**Six-axis grinding robot arm**

**Who needs it and why**
- Small foundries and metal finishers grind castings by hand on belt grinders. The work is dusty, hard on the wrists and hard to staff.
- They need a floor-standing six-axis arm with a gripper that takes a part from a table and works its edges on the belt. Grinder, table and control cabinet are separate machines.
- They run the arm two shifts a day and repair it themselves.

**What it must do**
- Carry 20 kg at the tool flange, gripper included.
- Press castings of up to 1 kg onto the belt with 50 N. They are gripped on a bar 20 mm wide and 6 mm thick.
- Reach 1.85 m from the waist axis to the wrist centre.
- Swing through 270° at the waist, and through a quarter turn in 1.5 s.
- Repeat within ±0.1 mm at the flange.
- Keep its pose and its part when power or air fails.
- Catch an overrun of any of the three main axes at full speed.

**Where it stands**
- Ordinary concrete floor, footing within 1.0 x 1.0 m.
- At most 450 kg with its footing, for a 500 kg workshop crane.
- Grinding dust: IP50, wrist IP54.

**What it connects to**
- Tools: ISO 9409-1-50-4-M6.
- Cabinet: 220 V, 5.6 kW; one power and one signal cable, each with a size 16 B heavy-duty connector.
- Air: 6 bar, 6 mm tube.

**Repair**
- Motors, belts and cables are changed in the cell with hand tools.
- Each axis finds its zero again with a simple gauge.

**Business**
- 400 a year, at a selling price of €16,000 without cabinet.
- We machine, cut gears, form sheet, weld, paint and assemble. Foundries, die casters, forges, moulders, extruders, stampers and component dealers supply the rest.

## Design

## What the arm has to bear

The worst pose is stretched out level with 20 kg at the flange. I estimate 1,370 N m at the shoulder (J2) and 570 N m at the elbow (J3). Grinding is milder: 50 N at the jaws, 388 mm from the wrist's bending axis (J5), makes 19 N m.

The links are 230 mm of shoulder offset, a 730 mm upper arm, and a forearm of 1,109.5 mm set 100 mm above the elbow. Full reach is 230 + 730 + √(1,109.5² + 100²) = 2,074 mm. At the required 1.85 m and shoulder height, the elbow is still bent by 58°, so the arm works well away from its straight position.

## Where the drives sit

| Choice | Taken | Rejected | Reason |
|---|---|---|---|
| Elbow drive | At the elbow | At the shoulder, with a parallel rod | The rod would relieve J2 of 19.8 kg x 9.81 x 0.73 m = 142 N m, 9% of its rating, but adds joints exposed to grit |
| Waist drive | Motor beside the axis, gear pair, hollow reducer | Motor on the axis | A motor there blocks the cables' way; they would have to loop round the waist outside |
| Wrist drives | Motors in the wrist | Shafts through the forearm | Shafts would save J2 about 30 N m, but need bevel gears and fill the space for wires and air |
| Links | Cast aluminium | Cast iron | In iron the upper arm alone gains some 50 kg, or 180 N m at J2, nearly all of its 198 N m reserve |

## Six joints and their torque

The 5.6 kW supply calls for high ratios and modest motors. The top speeds of J1 and J3 are therefore for short moves only. J2's 70°/s takes 1,493 rpm, just within the 1,500 up to which its motor gives its torque without end.

| Joint | Motor and reduction | Rated / peak, N m | Needed |
|---|---|---|---|
| J1 waist | 1 kW, 147:1 | 596 / 1,788 | 1,520 in acceleration |
| J2 shoulder | 2.5 kW, 128:1 | 1,568 / 3,920 | 1,370 steady |
| J3 elbow | 1.2 kW, 132:1 | 642 / 1,928 | 570 steady |
| J4 roll | 600 W, belt and 50:1 | 91 / 275 | 43 steady |
| J5 bend | 400 W, belt and 80:1 | 63 / 136 | 43 steady |
| J6 twist | 200 W, 50:1 | 22 / 56 | 22, with 20 kg 110 mm off its axis |

The J1 figure follows from an estimated 820 J at 122°/s: 2 x 820 / 2.13² = 362 kg m², times 4.19 rad/s².

J1 to J3 have cycloidal reducers whose main bearings carry the links. The J1 unit is chosen for tilt: I estimate up to 3,290 N m, and it takes 3,920. The J3 unit has torque enough for the waist, but takes only 2,156.

J4 to J6 have strain-wave units. The J4 bearing takes 849 N m of tilt and sees an estimated 830 in the worst combined move. It sets the acceleration limits: 240, 220 and 360°/s² at J1 to J3, shared when they move together.

The upper arm is held on J2 by friction under six M12 and twelve M10 screws: 0.15 x (6 x 50 kN x 70 mm + 12 x 35 kN x 92 mm) = 8.9 kN m, against a peak of 3.9. A spigot centres it. One dowel in a slot sets its angle, so the two fits don't fight.

## Castings at 400 a year

Sand casting needs only patterns and core boxes, whose cost 400 sets a year share. Permanent dies for eight shapes would cost far more. Raw outsides have draft, and stock is left on the seats.

| Pieces | Material | Process | What it asks of the shape |
|---|---|---|---|
| Base, turret, upper arm, elbow, forearm, fork, tilting housing, side covers | A356 | Sand cast, machined | Draft, core openings, even walls |
| Centre gear, pinion | 42CrMo4, bought quenched and tempered | Turned, hobbed | Run-out for the hob |
| Gripper jaws | 42CrMo4 | Milled, hardened | Open nest |
| Cable sleeve, trunnion, J6 hub, tool flange | C45 | Turned | Stepped round shapes |
| Collar, pulleys, bearing cap, seal carriers, gripper spacer and plate | 6061-T6 | Turned | Fits cut in one chucking where one side reaches them |
| Zero block; zero plates | 6061-T6; stainless 304 | Milled; laser-cut, milled | Dowel hole and slot |
| Lids, brackets, valve box, motor plates | DC01, or S235 where 5 mm takes threads | Laser-cut, some bent | Straight bends |
| Floor plate | S235, 20 mm | Laser-cut, tapped | Flat |
| Roll tube, forearm liner | Acetal | Turned | Smooth bores |
| Gaskets | NBR, 1 mm | Die-cut | Flat outlines |
| Access plugs, eight an arm | TPE | Injection moulded | Draft in the pocket |
| Battery board | FR4 | Etched, placed | Flat |

The forearm's wall follows casting, not strength. Behind its root flange it is 10.5 mm thick, and 830 N m makes under 5 MPa there. Toward the tip it thins to 7 mm, where even the full 830 N m would make about 12 MPa; A356 yields at some 80 as cast.

At J2 and J3, reducer bore, seal-carrier seat and motor pilot get smaller in that order, so one clamping cuts them all in line.

The waist gears come from bar already quenched and tempered. No quench distorts the finished teeth, so none need grinding, which also serves the price.

## Runaways and the floor

Beyond the travel of J1 to J3, polyurethane buffers meet cast lugs or pads. After braking I estimate 530, 580 and 130 J for them, against capacities of 590, 590 and 200 J. The 580 J are J2's at the 140°/s that its motor can reach. Its drive holds it to 70°/s, so they come only if that limit fails.

Squeezed that far, a J2 buffer pushes with 58 kN at 212 mm, which is 12.3 kN m. That tilts the J1 bearing, which takes only 7.8 kN m in an emergency stop. For the floor, the worst case is an arm swung sideways. The foot alone would tilt about its edge, 450 mm from the far bolts, and pull about 14 kN at each of two. On the 800 x 840 mm floor plate that lever is 640 mm, which leaves about 10 kN at each of two anchors, from the buffer alone.

That force also stops a stretched arm, taken at the waist's 362 kg m², at 12,300 / 362 = 34 rad/s². The 20 kg load, 2.0 m from J2 and 1.03 m from the J4 bearing, then tilts that bearing by 20 x 34 x 2.0 x 1.03 = 1,400 N m, well over its 849. I estimate that weight takes 410 of these and that 220°/s² at J2 adds 310, so an even stop may reach 220 x 439 / 310 = 312°/s². From 140°/s that takes 140² / (2 x 312) = 31°, too wide an arc for a straight rod. From 70°/s it takes 8°, so J2's drive holds it to that, which no target forbids. A buffer's push climbs from nothing over 42 mm, or 11.4° at J2, so even from 70°/s, without the brake, it peaks at 70² / 11.4 = 430°/s² or more. Hydraulic shock absorbers, which push evenly, must therefore replace the buffers at J1 and J2. The absorbers' stroke, their lugs and the J3 stop are to be worked out so that both bearings stay within their limits.

## Dust and grip

A V-ring under a skirt seals the waist. Lip seals keep grease from the large motors, and gaskets close the hatches. The gripper's valve exhausts into a vented, filtered box, and glands part that box from the elbow.

The gripper closes with 400 N a jaw. Flanks of 45° in the jaws hold the bar, and friction along it is 4 x 283 N x 0.15 = 170 N. Without air a spring leaves 100 N a jaw, hence 42 N of friction under a 1 kg part. On the belt that is less than the 50 N push, and the part could be thrown. A pilot-operated check valve with a hand vent, at the gripper's closing port, must trap the air there. Its seat, and the pilot hose that opens it, are to be worked out together with the hose loops. Without current the valve keeps the jaws shut.

## Wires through moving joints

The waist harness rises through a sleeve of 50 mm bore and twists over 840 mm between clips. One unbroken conduit runs from turret to elbow. The wrist harness twists inside the acetal liner, and the J6 leads coil round J5 like a clock spring. Two air hoses loop outside to the gripper.

Waist, arm and wrist harnesses part at plugs behind lids, so one can be changed alone. Lithium cells on a board in the base keep the encoders' turn counts.

Bought complete: motors with brakes and encoders, reducers, belts, motor pulleys, bearings, seals, buffers, connectors, valve and gripper.

## Assembly and repair

1. Join reducer, turret and base, then set them on the floor plate.
2. Add the J1 motor, the J2 drive and the upper arm.
3. Build the elbow aside and hang it on the arm.
4. Build fork, wrist and forearm aside. Eight screws fix them to the collar, driven through holes in the forearm's shoulder that plugs then close.
5. Fit the gripper, draw in the harnesses, and close the lids.

The J4 motor slides on two studs while its belt is laid on through a hand hatch. On every axis two 3 mm notches face each other at zero and take one gauge blade.

## Check against the brief

| Target | Verdict |
|---|---|
| 20 kg at the flange | Not shown yet: with the load's centre at the flange the estimates pass, but the J4 bearing has only 2% in hand, so the links must be weighed and the acceleration limits set from that. J5 is full 100 mm further out, at 43 + 20 x 9.81 x 0.1 = 63 N m, and there the J4 bearing needs gentler acceleration |
| 1 kg part, 50 N on the belt | Met along the bar, with 170 N of grip; pushes far from the bar to be tested |
| 1.85 m reach | Met: 2.07 m |
| 270°; quarter turn in 1.5 s | Met: 310°; 1.25 s with J1 moving alone |
| ±0.1 mm | To be tested; backlash in the waist gears can give 0.16 / 104 / 36.75 x 2,238 = 0.09 mm in all, and no encoder sits on an output. The reducers' lost motion comes on top and must be added from their data sheets |
| Pose and part kept | Pose met: at J2 the brake holds 20 x 128 = 2,560 N m against 1,370, and at J5, the tightest, 1.3 x 75 = 98 against 63. Part missed: the gripper has its spring, but on the belt that is too weak |
| Overrun caught | Missed on paper, and to be tested; the J1 buffer is nearly full, the buffers overload the J4 bearing, J2's may overload the J1 bearing too, and lug corners may yield locally, so bearings and lugs are inspected afterwards |
| Concrete floor, 1.0 x 1.0 m | Size met: 0.80 x 0.84 m; the anchors' hold in ordinary concrete to be tested |
| 450 kg | Met: 338 kg specified; the link estimates run some 40 kg higher, so it will be weighed |
| IP50, wrist IP54 | To be tested |
| Two shifts a day | No life is worked out yet; that of reducers, bearings and belts, and the motors' heating, must be reckoned from a grinding cycle |
| 220 V, 5.6 kW | Open: the motor ratings add up to 5.9 kW before losses, so the cabinet must cap all that it feeds the arm at 5.6 kW, which slows some combined moves. It is a separate machine, and the buyer must say whether it can; real draw to be measured |
| Flange, connectors, air | Met as drawn: four M6 on a 50 mm circle round a 31.5 mm recess; two size 16 B connectors; 6 mm push-in fittings for 10 bar |
| Repair in the cell, zero by gauge | Provided for, but the brakes sit in the motors, so the arm drops when J2's or J3's comes off. A prop or locking pin must hold it, and isn't in the model yet; times to be tested |
| €16,000 | Not costed; sand castings, unground gears and catalogue drives serve it, but quotes must settle it before release |

The conduit loops bend tightly near the ends of travel, to an estimated 58 mm radius, and one gripper hose to 15 mm. Both are wear parts, but worn through they bare 220 V wires or burst at 6 bar. The loops must be lengthened, or the joints' travel cut, until neither bends tighter than its maker allows.

The shock absorbers, the check valve, the prop or locking pin and the wider bends are not in the model that follows yet, and they hold up its release.

design.py (build123d, millimetres) builds the pieces and their assembly, and ends with product, the parts list, where each made piece names the folder of its shop programs. Part 1 of 6:

FILE: design.py
"""Six-axis grinding robot: cast aluminium links, cycloidal reducers at J1 to J3, strain-wave reducers at J4 to J6."""
import functools
import math
from bisect import bisect
from itertools import accumulate
from typing import NamedTuple

from build123d import *


# ---------------------------------------------------------------- faces, patterns and kinds of sizes
# Each link has its own frame: x forward, z up, and the upper arm on the near side, -y.
def up(z, x=0, y=0):
    return Plane((x, y, z), (1, 0, 0), (0, 0, 1))


def down(z, x=0, y=0):
    return Plane((x, y, z), (1, 0, 0), (0, 0, -1))


def near(y, x=0, z=0):
    return Plane((x, y, z), (1, 0, 0), (0, -1, 0))


def far(y, x=0, z=0):
    return Plane((x, y, z), (1, 0, 0), (0, 1, 0))


def front(x, y=0, z=0):
    return Plane((x, y, z), (0, 1, 0), (1, 0, 0))


def rear(x, y=0, z=0):
    return Plane((x, y, z), (0, 1, 0), (-1, 0, 0))


def beside(plane, x=0, y=0, z=0, turn=0):
    return Plane(plane.location * Pos(x, y, z) * Rot(0, 0, turn))


def radial(hub, radius, angle, z=0):
    """A face on a round body, looking outward."""
    return Plane(hub.location * Rot(0, 0, angle) * front(radius, 0, z).location)


def buffer_seat(hub, angle, radius, offset):
    """A face that lies so far beside a ray from the hub, and looks toward that ray."""
    return Plane(hub.location * Rot(0, 0, angle) * (near if offset > 0 else far)(offset, radius).location)


def polar(radius, angle, x=0, y=0):
    return x + radius * math.cos(math.radians(angle)), y + radius * math.sin(math.radians(angle))


def ring(count, circle, start=0):
    return tuple(polar(circle / 2, start + 360 * k / count) for k in range(count))


def corners(length, width):
    return tuple((i * length / 2, j * width / 2) for i, j in ((1, 1), (-1, 1), (-1, -1), (1, -1)))


def three_groups(radius, *angles):
    return tuple(polar(radius, 120 * k + a) for k in range(3) for a in sorted(s * a for a in angles for s in (-1, 1)))


CENTRE = ((0, 0),)
PITCH = {3: 0.5, 4: 0.7, 5: 0.8, 6: 1, 8: 1.25, 10: 1.5, 12: 1.75, 16: 2}
CLEARANCE = {3: 3.4, 4: 4.5, 5: 5.5, 6: 6.6, 8: 9, 10: 11, 12: 13.5, 16: 18}
CAP_HEAD = {3: (5.5, 2.5), 4: (7, 3), 5: (8.5, 4), 6: (10, 5), 8: (13, 6), 10: (16, 8), 12: (18, 10), 16: (24, 14)}  # head, key
WASHER = {8: (8.4, 16, 1.6), 10: (10.5, 20, 2), 12: (13, 24, 2.5), 16: (17, 30, 3)}  # ISO 7089, hardened to 300 HV


class Screws(NamedTuple):
    """Threads in a face whose z points out of the tapped piece, and the screws that go into them."""
    plane: Plane
    spots: tuple
    size: int
    grip: float
    length: int
    through: float = 0  # the wall, where the thread goes right through
    fine: float = 0  # the pitch, if not coarse
    passage: float = 0  # the drill's depth, where it opens a way

    @property
    def pitch(self):
        return self.fine or PITCH[self.size]

    @property
    def depth(self):
        return math.ceil((self.through or self.length - self.grip) + 2.2 * self.pitch)

    @property
    def drilled(self):
        return self.passage or self.depth + math.ceil(2 * self.pitch)


class Seat(NamedTuple):
    """A machined round face or bore: its floor, diameter and height, the hole under it, and its lead-in chamfer."""
    plane: Plane
    d: float
    height: float
    hole: float = 0
    lead: float = 0


class Land(NamedTuple):
    """A machined flat, cleared over a rectangle."""
    plane: Plane
    length: float
    width: float
    height: float = 8


class Notch(NamedTuple):
    """A zero notch along its floor's x. A gauge blade drops into the notches of two links only when their joint is at zero."""
    plane: Plane
    length: float
    height: float


class Dowels(NamedTuple):
    """Dowel pins across a joint face, half of each in either piece."""
    plane: Plane
    spots: tuple
    d: int
    length: int

    @property
    def depth(self):
        return self.length / 2 + 1


class Motor(NamedTuple):
    """An AC servo motor with brake and encoder. Its face is z = 0, the shaft points up, and the sockets along x."""
    watts: int
    rpm: int  # up to which it gives its torque without end
    top_rpm: int
    torque: float
    brake: float  # N m
    amps: float
    grams: int
    frame: int
    body: int
    cap: int
    flange: int
    pilot: int
    circle: int
    screw: int
    shaft: int
    reach: int
    key: int

    @property
    def spots(self):
        return ring(4, self.circle, 45)

    @property
    def sockets(self):
        """The mouths of the power and the encoder socket."""
        if self.frame == 60:
            return front(34, 0, 28 - self.body), front(34, 0, 6 - self.body)
        return front(self.frame / 2 + 18, 18, 60 - self.body), front(self.frame / 2 + 18, -18, 18 - self.body)


class Cycloid(NamedTuple):
    """A cycloidal reducer. The case's flange seats on z = 0, and the output looks up."""
    ratio: float
    torque: int
    tilt: int  # N m that its main bearing takes in running, and twice that in an emergency stop
    grams: int
    od: int
    flange: int
    body: int
    depth: int
    out_z: int
    out_d: int
    spots: tuple
    screw: int
    outputs: tuple  # thread and places, for each ring of output screws


class Wave(NamedTuple):
    """A hollow strain-wave unit. The flange seats on z = 0, and the output looks up."""
    size: int
    ratio: int
    torque: int
    grams: int
    od: int
    flange: int
    spots: tuple
    screw: int
    body: int
    depth: float
    out_z: int
    out_d: int
    out_spots: tuple
    out_screw: int
    bore: int
    shaft: int
    in_z: float
    in_d: int
    in_spots: tuple
    in_screw: int


class Buffer(NamedTuple):
    """A buffer of cellular polyurethane. Squeezed by 70% it takes its joules, pushes with its kilonewtons, and swells to the room's diameter."""
    d: int
    height: int
    room: int
    joules: int
    kilonewtons: int

    @property
    def lug(self):
        """The height of a lug that backs its whole face, and leaves it its room."""
        return (self.room + self.d) / 2 + 1


class Pair(NamedTuple):
    """A plug pair between two harnesses. Its plane looks toward the harness that feeds it."""
    housing: str
    kind: str
    axes: str
    fed_by: str
    feeds: str
    plane: Plane


class Belt(NamedTuple):
    """A 5 mm round-tooth belt: its teeth, those of the reducer's and the motor's pulley, and the centre distance."""
    teeth: int
    driven: int
    driver: int
    centres: float


# ---------------------------------------------------------------- axes
SHOULDER_X, SHOULDER_Z = 230, 494.6
ARM_LENGTH = 730
ARM_Y = 114  # from the middle plane to the output faces of J2 and J3
ELBOW_RISE = 100
FOREARM_LENGTH = 1109.5
WRIST_LENGTH = 164
POSE = {"J1": 10, "J2": 8, "J3": -15, "J4": -10, "J5": -56, "J6": 0}  # J2, J3 and J5 count upward
TRAVEL = {"J1": (-155, 155), "J2": (-140, 65), "J3": (-75, 110), "J4": (-180, 180), "J5": (-115, 115), "J6": (-360, 360)}
SPEED = {"J1": 122, "J2": 70, "J3": 136, "J4": 273, "J5": 240, "J6": 375}  # degrees a second; the drive holds J2 to half of what its motor can reach, for the sake of its stops
ACCELERATION = {"J1": 240, "J2": 220, "J3": 360}  # degrees a second squared, the controller's limits; where these axes move together, their shares add up to 1 at most
DRAFT = 1.5
DRILL_POINT = 140
PLAY = 0.04  # of a spigot in its H7 bore, and of a dowel across its slot
DOWEL_TRAVEL = 2  # of a dowel along its slot
PRESS, SLIDE, SEAL_PRESS = 0.01, 0.02, 0.3  # a ball bearing is tight on its k5 journal and slides in its H7 bore; interference of a shaft seal's rubber rim
FLOAT = 2  # behind a ball bearing's outer ring, for its wave spring
NOTCH_WIDTH = 3
SHEET = 3  # lids and brackets
THIN_SHEET = 1.5
PLATE = 5  # where M4 and M5 are tapped

# ---------------------------------------------------------------- motors, reducers and belts
J1_MOTOR = Motor(1000, 2000, 3000, 4.77, 15, 5.7, 9500, 130, 205, 62, 18, 110, 145, 8, 22, 55, 6)
J2_MOTOR = Motor(2500, 1500, 3000, 15.9, 20, 15, 15500, 130, 275, 62, 18, 110, 145, 8, 22, 55, 6)
J3_MOTOR = Motor(1200, 2000, 3000, 5.73, 10, 6, 6700, 110, 185, 40, 14, 95, 130, 8, 19, 55, 6)
J4_MOTOR = Motor(600, 3000, 5000, 1.91, 2, 3.8, 2200, 60, 150, 25, 7, 50, 70, 5, 14, 30, 5)
J5_MOTOR = Motor(400, 3000, 5000, 1.27, 1.3, 2.8, 1800, 60, 125, 25, 7, 50, 70, 5, 14, 30, 5)
J6_MOTOR = Motor(200, 3000, 5000, 0.64, 1.3, 1.6, 1300, 60, 85, 25, 7, 50, 70, 5, 14, 30, 5)
KEY_HEIGHT, KEYWAY_DEPTH = {5: 2, 6: 2.5}, {5: 2.3, 6: 2.8}  # DIN 6885, beyond the shaft
SHAFT_SHOULDER = 6
J1_GEAR = Cycloid(36.75, 1176, 3920, 20500, 260, 25, 216, 22, 45, 176, ring(14, 240), 10, ((12, three_groups(71, 20) + ring(3, 142)),))
J2_GEAR = Cycloid(128, 1568, 3920, 26400, 280, 22, 232, 34, 50, 208, ring(12, 257, 15), 12, ((12, three_groups(70, 10)), (10, three_groups(92, 7, 21))))
J3_GEAR = Cycloid(132, 784, 2156, 13100, 222, 18, 188, 26, 42, 172, ring(16, 206, 11.25), 8, ((10, three_groups(58, 11)), (8, three_groups(77, 8, 24))))
J1_BORE, J1_INPUT_DROP, J1_INPUT_D, J1_INPUT_PILOT = 64, 54, 124, 84
GEAR_ROOM, MOTOR_STANDOFF = 16, 74  # behind the reducer's body at J2 and J3
J4_GEAR = Wave(40, 50, 137, 7200, 175, 14, ring(12, 158), 6, 140, 40, 30, 118, ring(12, 88), 6, 46, 55, 48, 64, ring(6, 55), 4)  # its bearing takes 849 N m of tilt
J5_GEAR = Wave(25, 80, 63, 2100, 115, 9, ring(12, 102), 4, 90, 27.5, 21, 76, ring(12, 57), 4, 29, 35, 33.5, 42, ring(6, 35.5), 3)
J6_GEAR = Wave(20, 50, 25, 1380, 95, 8, ring(12, 84), 3, 74, 25.5, 19, 62, ring(8, 46, 22.5), 4, 21, 26, 31.5, 34, ring(6, 27.5, 30), 3)
WAVE_PILOT, OUTPUT_THREAD, INPUT_THREAD = 2.5, 20, 5.2
SET_SCREW = front(14, 0, -11)  # in the motor pulley's hub
J4_BELT = Belt(75, 44, 32, 92)
J5_BELT = Belt(85, 30, 32, 134.99)
BELT_PITCH, BELT_WIDTH, BELT_BACK, BELT_LAND = 5, 8, 1.17, 0.57
BELT_TOOTH = ((0.58, 1.94), (1.07, 1.6), (1.44, 0.97), (1.55, 0))
GROOVE_WIDTH, GROOVE_DEPTH, PULLEY_FACE, PULLEY_FLANGE = 3.2, 2.16, 9.5, 4.5
BELT_PLANE = 23.5  # from the motor's face
BELT_TO_INPUT = PULLEY_FLANGE - WAVE_PILOT + PULLEY_FACE / 2
MOTOR_PLATE, SLOT_TRAVEL = (70, 104, PLATE), 6
J5_SLOTS, J4_STUDS, J4_SCREWS = corners(36, 84), ((17, 44), (17, -44)), ((-40, 44), (-10, -44))  # the J4 drive hangs on its two studs while belt and screws go on
J4_SLACK, J4_TAKE_UP = 10, 3  # the J4 motor slides so far in, where its belt passes the pulley's flange, and so far out
J4_PLATE = ((35, -52, 5), (35, 52, 5), (-51, 52, 8), (-51, 34, 6), (-35, 26, 4), (-35, -52, 5))
JACK_BEND, JACK_LUG = up(0, MOTOR_PLATE[0] / 2 + PLATE), (22, 20)  # the lug by which a screw draws the J4 motor's plate up and tightens its belt
JACK_THREAD = Screws(front(JACK_BEND.origin.X + 2 * PLATE, 0, 23), CENTRE, 5, 17, 30, through=PLATE)
INPUT_SEAL, PINION_SEAL, HUB_SEAL, SLEEVE_SEAL = (35, 52, 7), (60, 80, 8), (70, 90, 10), (58, 72, 8)
HUB_BEARING, TRUNNION_BEARING = (80, 100, 10), (50, 65, 7)  # 61816 and 61810
HUB_JOURNAL, TRUNNION_JOURNAL, CAP_BORE = HUB_BEARING[0] + PRESS, TRUNNION_BEARING[0] + PRESS, TRUNNION_BEARING[1] + SLIDE
O_RING_CORD, O_RING_GROOVE, O_RING_DROP = 3, (2.5, 4.2), 10
OUTPUT_RING, CARRIER_RING, SLEEVE_RING = 38, 100, 55  # keep the grease in the reducers' bores from the screw holes and from the base
PLUG_RING, INPUT_RING = (10.2, 14, 1), (6.2, 10, 1)  # DIN 7603, under the screw plugs and under the screws of the input gears
# The input seals of J2 and J3 sit in pressed carriers, so that the motors' pilots and faces are cut through the reducers' bores, in the same clamping
CARRIER_BORE, CARRIER_DEPTH, CARRIER_PRESS, CARRIER_WEB = 120, 12, 0.08, 4
SEAL_CARRIER = ((21, 0, 0.5), ((CARRIER_BORE + CARRIER_PRESS) / 2, 0, 1), ((CARRIER_BORE + CARRIER_PRESS) / 2, CARRIER_DEPTH, 0.5), (INPUT_SEAL[1] / 2, CARRIER_DEPTH, 0.5),
                (INPUT_SEAL[1] / 2, CARRIER_WEB), (21, CARRIER_WEB))

# ---------------------------------------------------------------- stops, zero marks and cable entries
# Past the end of its axis the controller drops the brakes, which bite within 40 ms, and a buffer meets a cast lug with its whole face.
LARGE_BUFFER, SMALL_BUFFER, BUFFER_STUD = Buffer(70, 60, 95, 590, 58), Buffer(50, 40, 68, 200, 29), (10, 12)
OVERRUN = {"J1": 0.5, "J2": 3, "J3": 2}  # from the end of the axis to the buffer
ZERO_PLATE, ZERO_CORNER, ZERO_SCREW, ZERO_PINS, ZERO_GAP = (18, 40), 2, ((0, 6),), ((0, -3), (0, 15)), 2  # at zero the notches of the two links face each other across this gap
ZERO_SLOT = Notch(beside(up(-0.3, 0, 3 - ZERO_PLATE[1] / 2), turn=-90), 11, SHEET + 0.3)
ZERO_BLOCK, BLOCK_PINS = (30, 20, J2_GEAR.out_z - ZERO_GAP), ((-10, 0), (10, 0))
BLOCK_NOTCH = Notch(up(ZERO_BLOCK[2] - 8), ZERO_BLOCK[0] + 4, 8)
CONDUIT_PORT, CONDUIT_SPIGOT, CONDUIT_FLANGE, CONDUIT_HOLES = 40, 17, (68, 5), ring(4, 56, 45)  # the harness's plugs pass the port, and the gland's spigot lines it
HOUSINGS = {"Mega-Fit 2x3": (18.4, 13), "Mini-Fit 2x3": (13.8, 9.6), "Mini-Fit 2x6": (26.4, 9.6), **{f"Micro-Fit 2x{n}": (3 * n + 0.9, 6.9) for n in (4, 6, 7, 8)}}

# ---------------------------------------------------------------- floor plate and base
FLOOR_PLATE = (800, 840, 20)
ANCHORS = tuple((x, y) for x in (-370, 370) for y in (-220, 0, 220))
FOOT, FOOT_X, FOOT_SEAT, BASE_PARTING = (520, 500, 40), -25, 38, 30
FOOT_POCKETS = ((188, 0, 54, 290), (-25, 197, 320, 66), (-25, -197, 320, 66), (-212, 122, 104, 60), (-212, -122, 104, 60))
FOOT_POCKET_DEPTH = 22
BASE_TOP, DECK_UNDERSIDE, WAIST_SEAT = 228, 133, 200
DECK_TOP = WAIST_SEAT - J1_GEAR.out_z
BARREL = ((0, 32), (172, 32), (171, 38), (152, 44, 16), (148, BASE_TOP + 3), (0, BASE_TOP + 3))
BARREL_ROOM = ((0, -40), (110, -40), (112, 38, 8), (135, 52, 10), (135, DECK_UNDERSIDE - 3, 12), (27, DECK_UNDERSIDE - 3), (27, DECK_TOP + 7),
               (135, DECK_TOP + 7, 5), (135, BASE_TOP + 3), (133, BASE_TOP + 35), (0, BASE_TOP + 35))
GUSSET = ((38, 130, 218, 22), (160, 130, 156, 14))  # height, from and to radius, thickness
PLUG_BOX_X, PLUG_BOX_WIDTH, PLUG_BOX_TOP = -287, 224, 185
CELL_BOX_Y, CELL_BOX_X, CELL_BOX_WIDTH, CELL_BOX_TOP = -252, -37, 172, 155
BASE_WALL = 12
PLUG_FACE, PLUG_MOUTH, PLUG_LID = rear(PLUG_BOX_X, 0, 108), (172, 104), (212, 142)
CELL_FACE, CELL_MOUTH, CELL_LID = near(CELL_BOX_Y, CELL_BOX_X, 92), (126, 80), (162, 114)
GASKET, GASKET_SET = 1, 0.85  # free and squeezed
PLUG_PANEL = PLUG_FACE.offset(GASKET_SET + PLATE)
PANEL_SOCKETS, PANEL_CUTOUT, PANEL_HOLES = ((14, 0), (-52, 0)), (35, 86), corners(32, 103)  # heavy-duty size 16 B
INSERT_DEPTH, HOOD_TOP = 20, 104
BOARD, BOARD_CORNER, BOARD_HOLES, STANDOFF = (116, 70, 1.6), 3, corners(106, 60), (4.2, 10)
CELL_ROWS, CELL_X, HOLDER_PEGS = (-18, 0, 18), -6, ((2.75, 6), (49.25, -6))  # three AA holders
BOARD_SEAT = far(CELL_BOX_Y - GASKET_SET - SHEET + STANDOFF[1], CELL_BOX_X, CELL_FACE.origin.Z)
AIR_INLET, EARTH_STUD, EARTH_LUG, LOCK_WASHER = (64, 22), (64, -24), 1, (4.3, 8, 0.5)
STOP_RADIUS, STOP_Z, WAIST_LUG_HALF = 220, 236, 18
BASE_STOP = [buffer_seat(up(STOP_Z), end + side * OVERRUN["J1"], STOP_RADIUS, side * (WAIST_LUG_HALF + LARGE_BUFFER.height)) for end, side in zip(TRAVEL["J1"], (-1, 1))]
BASE_LUG, LUG_ROOF = ((-282, PLUG_BOX_TOP - 2), (-196, PLUG_BOX_TOP - 2), (-198.5, 273, 34), (-251, 273, 22), (-280, 225, 20)), 25  # seen from the side; the thickness of the box's roof under it
LUG_BUTTRESS = ((PLUG_BOX_TOP - 2, -275, 19, 190), (228, -274, 13, 76))  # z, x, thickness and width of the rib across the lug's back
WAIST_SPIGOT, WAIST_SKIRT, V_RING = 265, 294, (6.5, 8)  # a V-ring on the turret's spigot runs on the base's rim, under a skirt
RIM_STEP = Seat(up(BASE_TOP - 12), 306, 12, WAIST_SKIRT - 4)
BASE_RIB = (-156, 20, 78)  # its face, its middle and its lower end; it carries the harness clip and the earth screw toward the connector opening
BASE_CLIP, BASE_EARTH = beside(rear(*BASE_RIB[:2], 92), turn=-90), rear(*BASE_RIB[:2], 140)
LIFTING_THREADS = Screws(up(FOOT_SEAT, FOOT_X), corners(472, 336), 12, 0, 21)  # for four DIN 580 M12 eye bolts, by which the folded robot is slung
SLEEVE_SEAT, SLEEVE_LENGTH, SLEEVE_RING_Z, GALLERY = 60, 174, 8, (86, 7)  # the gallery leads grease from the base's plug into the reducer's bore
SLEEVE_GROOVE = (SLEEVE_RING_Z - O_RING_GROOVE[1] / 2, SLEEVE_RING_Z + O_RING_GROOVE[1] / 2)
SLEEVE = ((25, -6, 3), (48, -6, 0.5), (48, 0, 0.5), ((SLEEVE_SEAT - PLAY) / 2, 0), ((SLEEVE_SEAT - PLAY) / 2, 14), (29.5, 16), (29.5, 118), (SLEEVE_SEAL[0] / 2, 118),
          (SLEEVE_SEAL[0] / 2, 138), (28, 142), (28, SLEEVE_LENGTH, 0.5), (25, SLEEVE_LENGTH, 2))

# ---------------------------------------------------------------- turret
MODULE, CENTRE_TEETH, PINION_TEETH, BACKLASH = 2, 104, 26, 0.08
J1_MOTOR_X, J1_MOTOR_Z = -MODULE * (CENTRE_TEETH + PINION_TEETH) / 2, 365
J1_UNIT = down(WAIST_SEAT)
J1_FACE = up(J1_MOTOR_Z, J1_MOTOR_X)
CENTRE_GEAR_Z, CENTRE_FACE, HUB_SHOULDER = WAIST_SEAT + J1_INPUT_DROP, 18, 23
CENTRE_TIP, PINION_TIP = MODULE * (CENTRE_TEETH + 2) / 2, MODULE * (PINION_TEETH + 2) / 2
SLEEVE_SEAL_Z = 13
CENTRE_GEAR = ((31, SLEEVE_SEAL_Z), (SLEEVE_SEAL[1] / 2, SLEEVE_SEAL_Z), (SLEEVE_SEAL[1] / 2, 4, 0.5), (J1_INPUT_PILOT / 2, 4), (J1_INPUT_PILOT / 2, 0, 0.5), (CENTRE_TIP, 0, 0.5),
               (CENTRE_TIP, CENTRE_FACE, 0.5), (43, CENTRE_FACE), (43, HUB_SHOULDER),
               (HUB_JOURNAL / 2, HUB_SHOULDER), (HUB_JOURNAL / 2, 33, 0.5), (HUB_SEAL[0] / 2, 33), (HUB_SEAL[0] / 2, 47, 1.5), (31, 47, 0.5))
PINION_LENGTH, PINION_FACE, PINION_HUB = J1_MOTOR_Z - SHAFT_SHOULDER - CENTRE_GEAR_Z + 1, 20, 50
PINION = ((J1_MOTOR.shaft / 2, 0, 0.5), (PINION_SEAL[0] / 2, 0, 0.5), (PINION_SEAL[0] / 2, 52), (PINION_TIP, 58), (21, 58), (21, PINION_LENGTH - PINION_FACE),
          (PINION_TIP, PINION_LENGTH - PINION_FACE), (PINION_TIP, PINION_LENGTH, 1), (15, PINION_LENGTH, 0.5), (15, PINION_HUB), (J1_MOTOR.shaft / 2, PINION_HUB))
HUB_BEARING_Z = CENTRE_GEAR_Z + HUB_SHOULDER
HUB_SEAL_Z = HUB_BEARING_Z + HUB_BEARING[2] + FLOAT + HUB_SEAL[2]
PINION_SEAL_DROP = 32
TURRET_WALL = 12
TURRET_DISC = ((0, WAIST_SEAT - 6), (135, WAIST_SEAT - 6), (135, 218), (152, 220, 2), (152, 283, 16), (110, 292), (0, 305))
TURRET_NECK = ((236, -70, 215, -112, 100, 3, 0), (300, -75, 246, -116, 102, 3.2, 0), (350, -64, 278, -106, 100, 3.6, 0), (400, -58, 308, -100, 94, 3.6, 0),
               (450, -22, 326, -84, 76, 3.2, 0), (495, 36, 330, -68, 56, 3, 0), (535, 78, 326, -56, 40, 3, 0), (590, 115, 310, -46, 30, 3, 0))  # z, x from and to, y from and to
NECK_ENDS = dict(start=(22, "dome"), end=(35, "dome"))
MOTOR_TOWER = ((236, J1_MOTOR_X - 77, J1_MOTOR_X + 77, -76, 76, 3, 0), (320, J1_MOTOR_X - 77, J1_MOTOR_X + 90, -75, 75, 3.6, 0), (J1_MOTOR_Z + 6, J1_MOTOR_X - 75, J1_MOTOR_X + 100, -73, 73, 4.5, 0))
TOWER_BEVEL = ((166, 230), (216, 230), (216, 282), (184, 259, 30))  # radius and z; the tower's foot swings over the base's buffers
WAIST_ROOM = ((0, 160), (105, 160), (105, 224), (112, 228, 3), (112, 275, 5), (39, 275), (39, 320), (0, 320))
PINION_ROOM = ((0, -117), (36, -117, 6), (36, 40), (0, 40))
WAIST_ROOF = ((0, 190), (126, 190), (126, 288, 12), (60, 305, 20), (0, 305))
J2_UNIT = near(J2_GEAR.out_z - ARM_Y, SHOULDER_X, SHOULDER_Z)
J2_FACE = far(J2_UNIT.origin.Y + J2_GEAR.depth + MOTOR_STANDOFF, SHOULDER_X, SHOULDER_Z)
SHOULDER_BOSS = ((0, -67), (150, -67), (152, 0), (151, 12, 9), (88, 20, 10), (86, 47), (0, 47))  # radius, y
J2_STOP_RADIUS, J2_STOP_ANGLE, J2_LUG_HEIGHT = 212, 22, ARM_Y - 5
J2_LUG = ((135, -2, 8), (J2_STOP_RADIUS + 41, -2, 8), (J2_STOP_RADIUS + 41, 11, 8), (J2_STOP_RADIUS - 20, 54, 12), (135, 54, 8))  # along its face and behind it
J2_LUGS = {side: beside(near(0, SHOULDER_X, SHOULDER_Z), turn=90 + end + side * (OVERRUN["J2"] + J2_STOP_ANGLE)) for end, side in zip(TRAVEL["J2"], (-1, 1))}
WAIST_LUG = ((STOP_RADIUS - 20, 201, 34), (STOP_RADIUS + 36, 201, 34), (STOP_RADIUS + 38, 294, 5), (STOP_RADIUS - 74, 294, 5), (STOP_RADIUS - 74, 242, 5))  # its raw underside swings over the base's zero plate
WAIST_LUG_BACK, WAIST_LUG_RIB = 140, (110, 60)  # the solid round the lug's root, and the rib from there to the reducer's ring
WAIST_SCOOPS = [Plane(Pos(STOP_RADIUS, side * WAIST_LUG_HALF, STOP_Z) * Rot(0, 0, side * turn) * face(side * start).location)
                for side, face in ((-1, near), (1, far)) for turn, start in ((0, 0), (16, 15))]  # the buffers' ways to the lug, under the turret's neck
TURRET_GLAND = near(-118, -25, 365)
TURRET_HATCH, HATCH_MOUTH, HATCH_LID = far(112, 60, 354), (152, 84), (188, 116)
POWER_GLANDS, SIGNAL_GLANDS = ((-42, -20), (-42, 20)), ((-2, -20), (-2, 20))  # of J1 and J2
TURRET_CLIP = far(-48, 100, 382)  # the harness rises on the axis to the turret's roof and arches down into this clip, so that the waist twists all of that length
SHOULDER_CLIP = beside(far(-62, 20, 380), turn=-90)
PLUG_RACK, RACK, RACK_FOOT, RACK_HOLES = front(108, 0, TURRET_HATCH.origin.Z), (98, 66, 2), 20, ((0, -20), (0, 20))  # the bracket for the plug pairs, behind the turret's lid
RACK_LEDGE, RACK_UNION, RACK_PLAY = far(RACK[0] + RACK[2], PLUG_RACK.origin.X + 15, PLUG_RACK.origin.Z), (72, -21), 0.6
TURRET_PAIRS = {
    "X11": Pair("Mini-Fit 2x3", "power", "J1", "Waist", "J1 power lead", up(0, 47, 21)),
    "X12": Pair("Mega-Fit 2x3", "power", "J2", "Waist", "J2 power lead", up(0, 47, 0)),
    "X13": Pair("Mini-Fit 2x6", "power", "J3 J4", "Waist", "Arm", up(0, 17, 21)),
    "X15": Pair("Micro-Fit 2x6", "power", "J5 J6", "Waist", "Arm", up(0, 45, -21)),
    "X21": Pair("Micro-Fit 2x4", "encoder", "J1", "Waist", "J1 encoder lead", up(0, 72, 21)),
    "X22": Pair("Micro-Fit 2x4", "encoder", "J2", "Waist", "J2 encoder lead", up(0, 72, 0)),
    "X23": Pair("Micro-Fit 2x8", "encoder", "J3 J4", "Waist", "Arm", up(0, 17, 0)),
    "X25": Pair("Micro-Fit 2x7", "encoder", "J5 J6", "Waist", "Arm", up(0, 17, -21)),
}
J1_MARK, J2_MARK = near(-152, 36, 247), beside(J2_UNIT, 156)  # the arm's notch stands over the second when the arm is upright
J1_INDEX = beside(J1_MARK, 0, -ZERO_PLATE[1] - ZERO_GAP, turn=180)  # on the base

# ---------------------------------------------------------------- upper arm: x from J2 to J3, z outward from the reducers' output faces
ARM_BOSSES, ARM_RECESSES, ARM_FLOOR, ARM_PAD, ARM_WALL = (150, 122), (118, 100), 24, 4, 12
ARM_PARTING, ARM_THICKNESS = 42, 108
ARM_OUTER = ((ARM_PARTING, 0, 2200), (62, 0.8, 2190), (80, 2, 2150), (94, 4.2, 2070), (103, 8, 1960), (ARM_THICKNESS, 14, 1820))  # z, inset, radius of the flanks
ARM_INNER = ((ARM_PARTING, 0, 2200), (27, 0.6, 2195), (14, 1.8, 2180), (5, 4.5, 2150), (0, 10, 2110))
ARM_WINDOW = (84, 58, 57)  # width, height, and the z of its middle
SHOULDER_STOP = [buffer_seat(up(-LARGE_BUFFER.room / 2), side * J2_STOP_ANGLE, J2_STOP_RADIUS, -side * LARGE_BUFFER.height) for side in (-1, 1)]
LUG_PADS, LUG_RIBS = ((205, 160), (ARM_LENGTH - 145, 100)), ((200, -52), (200, 52))  # x and length of the doubled wall under each lug; two ribs back that of J2
J2_OUTPUT, J3_OUTPUT = beside(Plane.XY, turn=60), up(0, ARM_LENGTH)
RAMP_ANGLE, RAMP_WIDTH, RAMP_FOOT, RAMP_LENGTH, RAMP_SCREW, RAMP_HOLES = 35, 32, 24, 54, 45, ((-15, -8), (-15, 8))  # the conduit clips' brackets
RAMP_CLIP = Plane(Pos(0, 0, 2 * SHEET) * Rot(0, -RAMP_ANGLE, 0) * Pos(RAMP_SCREW, 0, -SHEET) * Rot(0, 0, -90))
ARM_RAMPS = (beside(up(ARM_FLOOR, 72, 24), turn=180), beside(up(ARM_FLOOR, ARM_LENGTH - 56, 2), turn=45))

# ---------------------------------------------------------------- elbow housing
ELBOW_HALF, ELBOW_WALL, ELBOW_REAR, ELBOW_FRONT = 101, 10, -34, 240
ELBOW_SIDE = ((ELBOW_REAR - 6, -66, 22), (150, -58, 90), (220, -16, 50), (220, 195, 120), (211, 259, 24), (ELBOW_REAR - 6, 271, 22))
ELBOW_ROOM = ((ELBOW_REAR + 12, -52, 14), (147, -45, 78), (208, -9, 38), (208, 195, 108), (201, 247, 14), (ELBOW_REAR + 12, 257, 14))
ELBOW_HUB = ((0, -75), (116, -75), (118, 0), (117.5, 8, 6), (93, 13, 8), (90, 70, 5), (0, 70))  # radius, y
ELBOW_NOSE = ((0, 190), (97, 190), (97, ELBOW_FRONT + 5), (0, ELBOW_FRONT + 5))
LOWER_STRIKE, REAR_STRIKE = (134, -60), (ELBOW_REAR, 141)  # x and z where the arm's buffer meets the housing, and where the housing's own stands
STRIKE_PADS = ((LOWER_STRIKE[0], LOWER_STRIKE[1] + 15.5, 62, 36), (REAR_STRIKE[0] + 21.5, REAR_STRIKE[1], 54, 60))  # middle and size
ELBOW_STOP_HUB = up(-SMALL_BUFFER.room / 2, ARM_LENGTH)
ELBOW_STOP = [buffer_seat(ELBOW_STOP_HUB, TRAVEL["J3"][1] + OVERRUN["J3"], REAR_STRIKE[1], SMALL_BUFFER.height - REAR_STRIKE[0]),
              buffer_seat(ELBOW_STOP_HUB, TRAVEL["J3"][0] - OVERRUN["J3"] - 90, LOWER_STRIKE[0], LOWER_STRIKE[1] - SMALL_BUFFER.height)]  # the two faces of the upper arm's lug
REAR_BUFFER_SEAT = rear(REAR_STRIKE[0], -ARM_Y - ELBOW_STOP_HUB.origin.Z, REAR_STRIKE[1])
J3_UNIT = near(J3_GEAR.out_z - ARM_Y)
J3_FACE = far(J3_UNIT.origin.Y + J3_GEAR.depth + MOTOR_STANDOFF)
J4_UNIT = front(ELBOW_FRONT, 0, ELBOW_RISE)
J4_MOTOR_ANGLE = 75
J4_BELT_PLANE = beside(J4_UNIT, z=-J4_GEAR.in_z - BELT_TO_INPUT, turn=J4_MOTOR_ANGLE)
J4_FACE = beside(J4_BELT_PLANE, J4_BELT.centres, 0, -BELT_PLANE, 90 - J4_MOTOR_ANGLE)
J4_POSTS = Plane(J4_FACE.location * Pos(0, 0, MOTOR_PLATE[2]) * Rot(180, 0, 0))
ELBOW_HATCH, ELBOW_MOUTH, ELBOW_LID = rear(ELBOW_REAR, 0, 189), (162, 108, 69, 12), (182, 138, 80, 8)  # width, height, cut of the corner by the buffer, radius
BELT_HATCH, BELT_MOUTH, BELT_LID = far(ELBOW_HALF, 147, 171), (100, 126), (116, 150)  # takes a hand, and shows both pulleys of J4 and the roll clip
ELBOW_GLAND = near(-ELBOW_HALF - 5, 33, 202)
ELBOW_CLIP = beside(rear(44, -68, 220), turn=-90)  # takes the pull off the wires where they leave the conduit
J3_POWER_OUTLET, J3_SIGNAL_OUTLET = far(ELBOW_HALF - 2, 172, 70), far(ELBOW_HALF - 2, 172, 32)
ELBOW_PAIRS = {
    "X33": Pair("Mini-Fit 2x3", "power", "J3", "Arm", "J3 power lead", rear(116, 41, 87)),
    "X35": Pair("Micro-Fit 2x6", "power", "J5 J6", "Arm", "Wrist", up(142, 62, -46)),
    "X43": Pair("Micro-Fit 2x4", "encoder", "J3", "Arm", "J3 encoder lead", rear(113, 56, 84)),
    "X45": Pair("Micro-Fit 2x7", "encoder", "J5 J6", "Arm", "Wrist", up(142, 58, -28)),
}
EYE_SEAT = up(267, -8)  # a hanger for tool lines; it lifts the elbow alone, never the robot
BRACKET_FOOT = rear(J4_POSTS.origin.X, -50, 202)
TIE_PEG, J3_PEG, TIE_PEG_D = up(150, 12, -42), front(88, 48, 80), 12  # the branches to J4 and J3 are tied to these
BRACKET_HOLES, BRACKET_REACH, BRACKET_DROP, BRACKET_SIDE, BRACKET_TONGUE = ((0, -8), (0, 8)), 42, 90, 30, 28
BRACKET_OUTLINE = ((-11, -16, 4), (11, -16, 4), (11, BRACKET_DROP - BRACKET_TONGUE / 2, 5), (BRACKET_SIDE, BRACKET_DROP - BRACKET_TONGUE / 2),
                   (BRACKET_SIDE, BRACKET_DROP + BRACKET_TONGUE / 2), (-11, BRACKET_DROP + BRACKET_TONGUE / 2, 8))
TONGUE_CLIP = beside(front(BRACKET_SIDE + 2 * PLATE, BRACKET_DROP - 4.5, BRACKET_REACH), turn=180)  # its eye lies on the roll axis
VALVE_BOX, BOX_SLANT, BOX_GAP = (168, 132, 83), 5, 0.4  # length, height, depth; the lean of its front wall; the lid's play
BOX_FOOT = near(33, ELBOW_REAR - GASKET_SET - PLATE, 231)
BOX_HOLES, BOX_PORT, BOX_PORT_D, DRIVER_HOLE = tuple((y, z) for y in (-41, 5) for z in (-42, 6)), (-18, -18), 50, 9.5  # on the elbow's lid
LEAD_GLAND, *BOX_GLANDS = ((BOX_PORT[0] - y, BOX_PORT[1] + z) for y, z in corners(21, 21))  # the valve's lead; hose B, hose A and the supply hose
BOX_POSTS, BOX_POST = ((-146, -63), (-17, 50)), VALVE_BOX[2] - SHEET
VALVE_SEAT = beside(BOX_FOOT, -118, 10, SHEET, -90)
VALVE, VALVE_HOLES, G18 = (60, 27, 18), ((-8, -9), (8, -9)), (9.728, 0.907)  # ports ISO 228 G1/8
OUTLET_PORTS = [far(VALVE[1] / 2, x, VALVE[2] / 2) for x in (-9.5, 9.5)]
SUPPLY_PORT, *EXHAUST_PORTS = [near(-VALVE[1] / 2, x, VALVE[2] / 2) for x in (0, -16, 16)]
COIL_SOCKET = far(19, 55, VALVE[2] / 2)
VENT_ROWS, VENT = (16, -24), (5, 22, 10, 8)  # width, height, pitch, count
END_VENT, END_VENT_X = (42, 9), -153
VENT_FILTER, VENT_MIDDLE = (152, 70, 3), Rot(0, 0, -BOX_SLANT) * Pos(-85, 4, THIN_SHEET)

# ---------------------------------------------------------------- collar and forearm, along the roll axis from J3
COLLAR_X, FOREARM_X, FORK_X = ELBOW_FRONT + J4_GEAR.out_z, 296, 730
COLLAR_LENGTH, COLLAR_WEB, COLLAR_RADIUS, COLLAR_RIM = FOREARM_X - COLLAR_X, 14, 97, 24  # the rim centres the forearm's flange and covers its screws
ROOT_SPIGOT, ROOT_FLANGE, TIP_SPIGOT, SPIGOT_LENGTH, TUBE_SEAT = 186, 12, 64, 4, 43
COLLAR = ((TUBE_SEAT / 2, 2), (34, 2), (34, 0), (J4_GEAR.out_d / 2, 0), (J4_GEAR.out_d / 2, -WAVE_PILOT, 0.5), (89, -WAVE_PILOT), (89, -28, 1), (COLLAR_RADIUS, -28, 1),
          (COLLAR_RADIUS, COLLAR_LENGTH + COLLAR_RIM, 0.5), (ROOT_SPIGOT / 2, COLLAR_LENGTH + COLLAR_RIM, 1), (ROOT_SPIGOT / 2, COLLAR_LENGTH), (70, COLLAR_LENGTH, 1), (70, COLLAR_WEB, 1),
          (TUBE_SEAT / 2, COLLAR_WEB, 0.5))
ROOT_GROOVE = Seat(down(COLLAR_RIM + 0.5), 2 * COLLAR_RADIUS, COLLAR_RIM + 0.5 - ROOT_FLANGE, 161)  # the heads of the forearm's screws lie in it
ACCESS_D, ACCESS_END, ACCESS_PLUG, PLUG_POCKET, PLUG_WALL = 11, 122, (68, 112), (34, 5), 3  # the driver's ways to them through the forearm's shoulder, each shut by a flush plug
LINER_BORE, LINER_OD, LINER_SEAT, LINER_FLOAT, TUBE_NOSE, NECK_LENGTH = 36, 45, 41, 2, 17, 26  # the smooth tube in which the wrist's harness twists
LINER_ENDS = (LINER_SEAT - 0.3, LINER_SEAT + 0.08)  # it slides in the roll tube, and is pressed into the fork's neck
LINER_LENGTH = FORK_X - SPIGOT_LENGTH - COLLAR_X - COLLAR_WEB - TUBE_NOSE - LINER_FLOAT  # between its shoulders
LINER = ((LINER_BORE / 2, -10, 1), (LINER_ENDS[0] / 2, -10, 0.8), (LINER_ENDS[0] / 2, 0), (LINER_OD / 2, 0), (LINER_OD / 2, LINER_LENGTH), (LINER_ENDS[1] / 2, LINER_LENGTH),
         (LINER_ENDS[1] / 2, LINER_LENGTH + NECK_LENGTH + 6, 0.5), (LINER_BORE / 2, LINER_LENGTH + NECK_LENGTH + 6, 1.3))
COLLAR_NOTCH = Notch(beside(radial(Plane.XY, COLLAR_RADIUS - 3, 0, -23), turn=90), 12, 3)
ROLL_TUBE = ((18, -110, 1), (21, -110, 0.3), (21, -11), ((TUBE_SEAT - PLAY) / 2, -10), ((TUBE_SEAT - PLAY) / 2, 0), (34, 0, 0.5), (34, 5, 0.5), (24, 5), (24, TUBE_NOSE, 0.5),
             (LINER_SEAT / 2, TUBE_NOSE, 1.5), (LINER_SEAT / 2, 6), (18, 6, 1))
TUBE_LENGTH, TIP_FLANGE = FORK_X - FOREARM_X, 14
FOREARM = ((0, -5), (96, -5), (96, 81, 10), (88.5, 90.5, 20), (81, 116, 90), (70, 264, 1500), (59, 422, 10), (66, 428), (66, TUBE_LENGTH + 5), (0, TUBE_LENGTH + 5))
FOREARM_ROOM = ((0, -50), (70, -50), (70, 134, 200), (63, 264, 1500), (52, TUBE_LENGTH - TIP_FLANGE - 2, 2.5), (29, TUBE_LENGTH - TIP_FLANGE - 2), (29, TUBE_LENGTH + 45), (0, TUBE_LENGTH + 45))

# ---------------------------------------------------------------- wrist fork and its covers, about J5
FORK_REAR, FORK_GAP, FORK_SIDE, FORK_CROTCH = FORK_X - FOREARM_LENGTH, 48, 81.75, -88
COVER_CIRCLES = ((0, 82), (-240, 75), (-296, 34))  # x and radius of the arcs of the outline
COVER_DEPTH, COVER_WALL, COVER_DRAFT, COVER_EDGE, COVER_GRIP = 38, 4, 5, 15, 22
COVER_LUG = (36, 18, 8.5)
COVER_HOLES = ((-315, 0), (-215, 62), (-75, 65), (48, 48), (48, -48), (-75, -65), (-215, -62))
FORK_NECK = ((FORK_REAR - 9, -68, 68, -68, 68, 2, 0), (-345, -68, 68, -68, 68, 2, 0), (-295, -73, 73, -73, 73, 2.5, 0), (-248, -77, 77, -76, 76, 3.4, 0), (-220, -75, 75, -75, 75, 3.6, 0))
FORK_ROOM = ((FORK_REAR + 22, -58, 58, -58, 58, 2, 0), (-295, -65, 65, -66, 66, 2.5, 0), (-240, -70, 70, -73, 73, 4, 0), (-185, -71, 71, -74, 74, 6, 0), (FORK_CROTCH - 8, -71, 71, -74, 74, 6, 0))
TILT_HALF = 46.5
J5_UNIT = far(WAVE_PILOT - TILT_HALF - J5_GEAR.out_z)
J5_SEAT = near(J5_UNIT.origin.Y + J5_GEAR.flange)
J5_BELT_PLANE = beside(near(J5_UNIT.origin.Y - J5_GEAR.in_z - BELT_TO_INPUT), turn=180)
J5_FACE = beside(J5_BELT_PLANE, J5_BELT.centres, 0, -BELT_PLANE)
MOTOR_WINDOW, WIRE_WINDOW, WIRE_WINDOW_X = (72, 68), (116, 84), -232
CAP_SEAT, TRUNNION_BORE = far(64), 66
TRUNNION_END = 29
TRUNNION = ((19, -4, 3), ((TRUNNION_BORE - PLAY) / 2, -4, 0.5), ((TRUNNION_BORE - PLAY) / 2, 0), (43, 0, 0.5), (43, 5, 0.5), (27, 5), (27, 10.5),
            (TRUNNION_JOURNAL / 2, 10.5), (TRUNNION_JOURNAL / 2, 18), (24.8, 19), (24.8, TRUNNION_END, 0.3), (19, TRUNNION_END, 0.3))
CARRIER_SEAT, CARRIER_TIE = beside(far(TILT_HALF + TRUNNION_END), turn=-68), 37  # the J6 leads are tied here, and coil round the J5 axis to the cheek's clip
LEAD_CARRIER = ((8, -19, 2), (22, -21, 4), (47, -8, 4), (47, 8, 4), (22, 21, 4), (8, 19, 2))
BEARING_CAP = ((CAP_BORE / 2, -7, 0.5), ((J5_GEAR.body - 2 * PLAY) / 2, -7, 1), ((J5_GEAR.body - 2 * PLAY) / 2, 0), (57, 0, 0.5), (57, 6, 0.5), (29, 6, 1), (29, FLOAT), (CAP_BORE / 2, FLOAT))
FORK_CLIP, CHEEK_CLIP = beside(far(-9, -274, -17), turn=90), beside(far(FORK_SIDE, -145, -13), turn=90)
HOSE_OUTLETS = up(81, -215, 22)

# ---------------------------------------------------------------- tilting housing, tool flange and gripper
FLANGE_THICKNESS = 16
J6_UNIT = front(WRIST_LENGTH - FLANGE_THICKNESS - J6_GEAR.out_z)
J6_FACE, TILT_REAR, TILT_NOSE = rear(66), rear(-50), 144
TILT_BODY = ((-55, -50, 50, -42, 42, 6, 0), (-20, -52, 52, -42, 42, 6, 0), (40, -52, 52, -42, 42, 5.5, 0), (70, -50, 50, -43, 43, 4.5, 0), (100, -52, 52, -44, 44, 3, 0),
             (126, -52, 52, -47, 47, 2, 0))
TILT_RIM = ((0, 100), (40, 100), (54, 120, 12), (54, TILT_NOSE + 5), (0, TILT_NOSE + 5))  # the round nose starts beyond the fork's cheeks, which it clears at both ends of J5
TILT_ROOM, TILT_LID = (71, 72), (80, 94)
J6_HUB_LENGTH = 23.5
J6_HUB = ((J6_MOTOR.shaft / 2, 0, 0.3), (J6_GEAR.in_d / 2, 0), (J6_GEAR.in_d / 2, -WAVE_PILOT, 0.3), (20, -WAVE_PILOT, 0.5), (20, J6_HUB_LENGTH, 0.5), (J6_MOTOR.shaft / 2, J6_HUB_LENGTH, 0.5))
TOOL_RECESS, TOOL_CIRCLE, TOOL_OD = 31.5, 50, 63  # ISO 9409-1-50-4-M6
TOOL_FLANGE = ((0, 2), (15, 2), (15, 0), (J6_GEAR.out_d / 2, 0), (J6_GEAR.out_d / 2, -WAVE_PILOT, 0.5), (36, -WAVE_PILOT, 0.5), (36, 8, 1), (TOOL_OD / 2, 8),
               (TOOL_OD / 2, FLANGE_THICKNESS, 0.5), (TOOL_RECESS / 2, FLANGE_THICKNESS, 0.5), (TOOL_RECESS / 2, 10), (0, 10))
SPACER_LENGTH, GRIPPER_PLATE_THICKNESS, SPACER_BORE = 60, 12, 24
SPACER = ((SPACER_BORE / 2, -5, 0.5), ((TOOL_RECESS - PLAY) / 2, -5, 0.5), ((TOOL_RECESS - PLAY) / 2, 0), (40, 0, 1), (40, 30), (50, 42), (50, SPACER_LENGTH, 1), (SPACER_BORE / 2, SPACER_LENGTH, 0.5))
GRIPPER_PLATE = ((0, -4), ((SPACER_BORE - PLAY) / 2, -4, 0.5), ((SPACER_BORE - PLAY) / 2, 0), (50, 0, 0.5), (50, GRIPPER_PLATE_THICKNESS, 1), (0, GRIPPER_PLATE_THICKNESS))
GRIPPER_Z, GRIPPER = SPACER_LENGTH + GRIPPER_PLATE_THICKNESS, (50, 76, 72)
GRIPPER_RAIL, JAW_STROKE, JAW_LIFT = (34, 104, 14), 10, 2  # the jaws open so far from the work, and have 1 more each to squeeze it
GRIPPER_PORTS = [far(GRIPPER[1] / 2, x, z) for x, z in ((-9, 26), (9, 44))]
SLIDER, SLIDER_Y, SLIDER_FOOT = (18, 14, 30), 12, (4, 36)  # the gripper's own jaws, where they stand on the work
JAW_Z = GRIPPER_Z + GRIPPER[2] + GRIPPER_RAIL[2] + JAW_LIFT
JAW_WIDTH, JAW_HOLES, WORK_THICKNESS = 22, ((0, 7), (0, 21)), 6
NEST_Z, NEST_WIDTH, NEST_DEPTH, NEST_RELIEF = 64, 20, 2, 1  # flanks of 45 degrees bear on the corners of the work's bar, and leave it no play
JAW = ((SLIDER_Y + SLIDER[1], 0), (36, 0), (36, 46, 8), (10, 78, 4), (WORK_THICKNESS / 2 - NEST_DEPTH, 78), (WORK_THICKNESS / 2 - NEST_DEPTH, 50), (SLIDER_Y + SLIDER[1], 36, 6))
JAW_NEST = Land(near(WORK_THICKNESS / 2 + NEST_RELIEF, 0, NEST_Z), JAW_WIDTH + 24, NEST_WIDTH - 2 * NEST_RELIEF, NEST_DEPTH + NEST_RELIEF)
WORKPIECE, WORK_WINDOW = ((-42, 4, 3), (42, 4, 3), (0, 84, 3)), ((-16, 24, 3), (16, 24, 3), (0, 56, 3))

# ---------------------------------------------------------------- material and finish of the made pieces
RED, BLACK, GREY, WHITE = "#96202c paint", "#17181c paint", "#24262c paint", "#e6e6ea paint"
CAST, BAR, STEEL_SHEET = "aluminium A356", "aluminium 6061-T6", "steel DC01"
MADE = {
    "Floor plate": ("mild steel S235", "#c8782a paint"), "Base": (CAST, GREY), "Connector plate": ("mild steel S235", GREY), "Connector gasket": ("rubber NBR", "black rubber"),
    "Battery lid": (STEEL_SHEET, GREY), "Battery board": ("FR4", "green plastic"), "Cable sleeve": ("steel C45", "blackened steel"), "Turret": (CAST, RED),
    "Centre gear": ("alloy steel 42CrMo4", "steel"), "Pinion": ("alloy steel 42CrMo4", "steel"), "Turret lid": (STEEL_SHEET, RED), "Plug bracket": (STEEL_SHEET, "zinc steel"),
    "Seal carrier": (BAR, "aluminium"), "Zero block": (BAR, "aluminium"), "Forearm liner": ("acetal (POM)", "white plastic"), "Access plug": ("TPE", "#96202c plastic"),
    "Zero plate": ("stainless steel 304", "stainless steel"), "Upper arm": (CAST, RED), "Clip bracket": (STEEL_SHEET, BLACK), "Elbow housing": (CAST, RED),
    "Elbow lid": ("mild steel S235", RED), "Cable bracket": ("mild steel S235", "zinc steel"), "Valve box": (STEEL_SHEET, WHITE), "Valve box lid": (STEEL_SHEET, WHITE),
    "J4 motor plate": ("mild steel S235", "zinc steel"), "Belt lid": (STEEL_SHEET, RED), "Lead carrier": (STEEL_SHEET, "zinc steel"),
    "Motor plate": ("mild steel S235", "zinc steel"), "J4 pulley": (BAR, "aluminium"), "J5 pulley": (BAR, "aluminium"), "Collar": (BAR, BLACK),
    "Roll tube": ("acetal (POM)", "white plastic"), "Forearm": (CAST, RED), "Wrist fork": (CAST, RED), "Side cover": (CAST, GREY), "Cover gasket": ("rubber NBR", "black rubber"),
    "Bearing cap": (BAR, "aluminium"), "Trunnion": ("steel C45", "blackened steel"), "Tilt housing": (CAST, BLACK), "Tilt lid": (STEEL_SHEET, BLACK),
    "J6 hub": ("steel C45", "blackened steel"), "Tool flange": ("steel C45", "nickel"), "Gripper spacer": (BAR, BLACK), "Gripper plate": (BAR, BLACK),
    "Jaw": ("alloy steel 42CrMo4", "blackened steel"),
    **dict.fromkeys(("Battery gasket", "Turret gasket", "Elbow gasket", "Belt gasket", "Tilt gasket"), ("rubber NBR", "black rubber")),
}

# ---------------------------------------------------------------- screws, each set in the frame of its link
SCREWS = {
    "Foot bolt": Screws(up(0, FOOT_X), corners(420, 400), 16, FOOT_SEAT + WASHER[16][2], 60, through=FLOOR_PLATE[2]),
    "J1 carrier screw": Screws(down(DECK_TOP), J1_GEAR.outputs[0][1], 12, DECK_TOP - DECK_UNDERSIDE + WASHER[12][2], 40),
    "Sleeve screw": Screws(down(DECK_UNDERSIDE), ring(4, 82), 5, 6, 14),
    "Connector plate screw": Screws(PLUG_FACE, corners(194, 124) + ((0, 62), (0, -62)), 5, GASKET_SET + PLATE, 14),
    "Socket screw": Screws(PLUG_PANEL, tuple((x + u, y + v) for x, y in PANEL_SOCKETS for u, v in PANEL_HOLES), 4, 4, 8, through=PLATE),
    "Earth screw": Screws(front(PLUG_BOX_X - GASKET_SET, EARTH_STUD[0], PLUG_FACE.origin.Z - EARTH_STUD[1]), CENTRE, 4, EARTH_LUG + LOCK_WASHER[2], 6, through=PLATE),
    "Base earth screw": Screws(BASE_EARTH, CENTRE, 4, EARTH_LUG + LOCK_WASHER[2], 10),
    "Battery lid screw": Screws(CELL_FACE, corners(146, 98), 5, GASKET_SET + SHEET, 12),
    "Board screw": Screws(BOARD_SEAT, BOARD_HOLES, 3, BOARD[2], 6),
    "J1 case screw": Screws(J1_UNIT, J1_GEAR.spots, J1_GEAR.screw, J1_GEAR.flange, 45),
    "Centre gear screw": Screws(up(CENTRE_GEAR_Z), ring(6, 106), 6, 11, 20),
    "J1 motor screw": Screws(J1_FACE, J1_MOTOR.spots, 8, J1_MOTOR.flange, 35),
    "Pinion screw": Screws(down(J1_MOTOR_Z - J1_MOTOR.reach, J1_MOTOR_X), CENTRE, 6, 4, 16),
    "J2 case screw": Screws(J2_UNIT, J2_GEAR.spots, J2_GEAR.screw, J2_GEAR.flange, 45),
    "J2 motor screw": Screws(J2_FACE, J2_MOTOR.spots, 8, J2_MOTOR.flange, 35),
    "J2 input screw": Screws(J2_UNIT.offset(J2_MOTOR.reach - J2_GEAR.depth - MOTOR_STANDOFF), CENTRE, 6, 18 + INPUT_RING[2], 30),
    "Turret lid screw": Screws(TURRET_HATCH, corners(170, 100) + ((0, 50), (0, -50)), 5, GASKET_SET + SHEET, 12),
    "Plug bracket screw": Screws(RACK_LEDGE, RACK_HOLES, 5, RACK[2], 12),
    "Shoulder gland screw": Screws(TURRET_GLAND, CONDUIT_HOLES, 4, CONDUIT_FLANGE[1], 12),
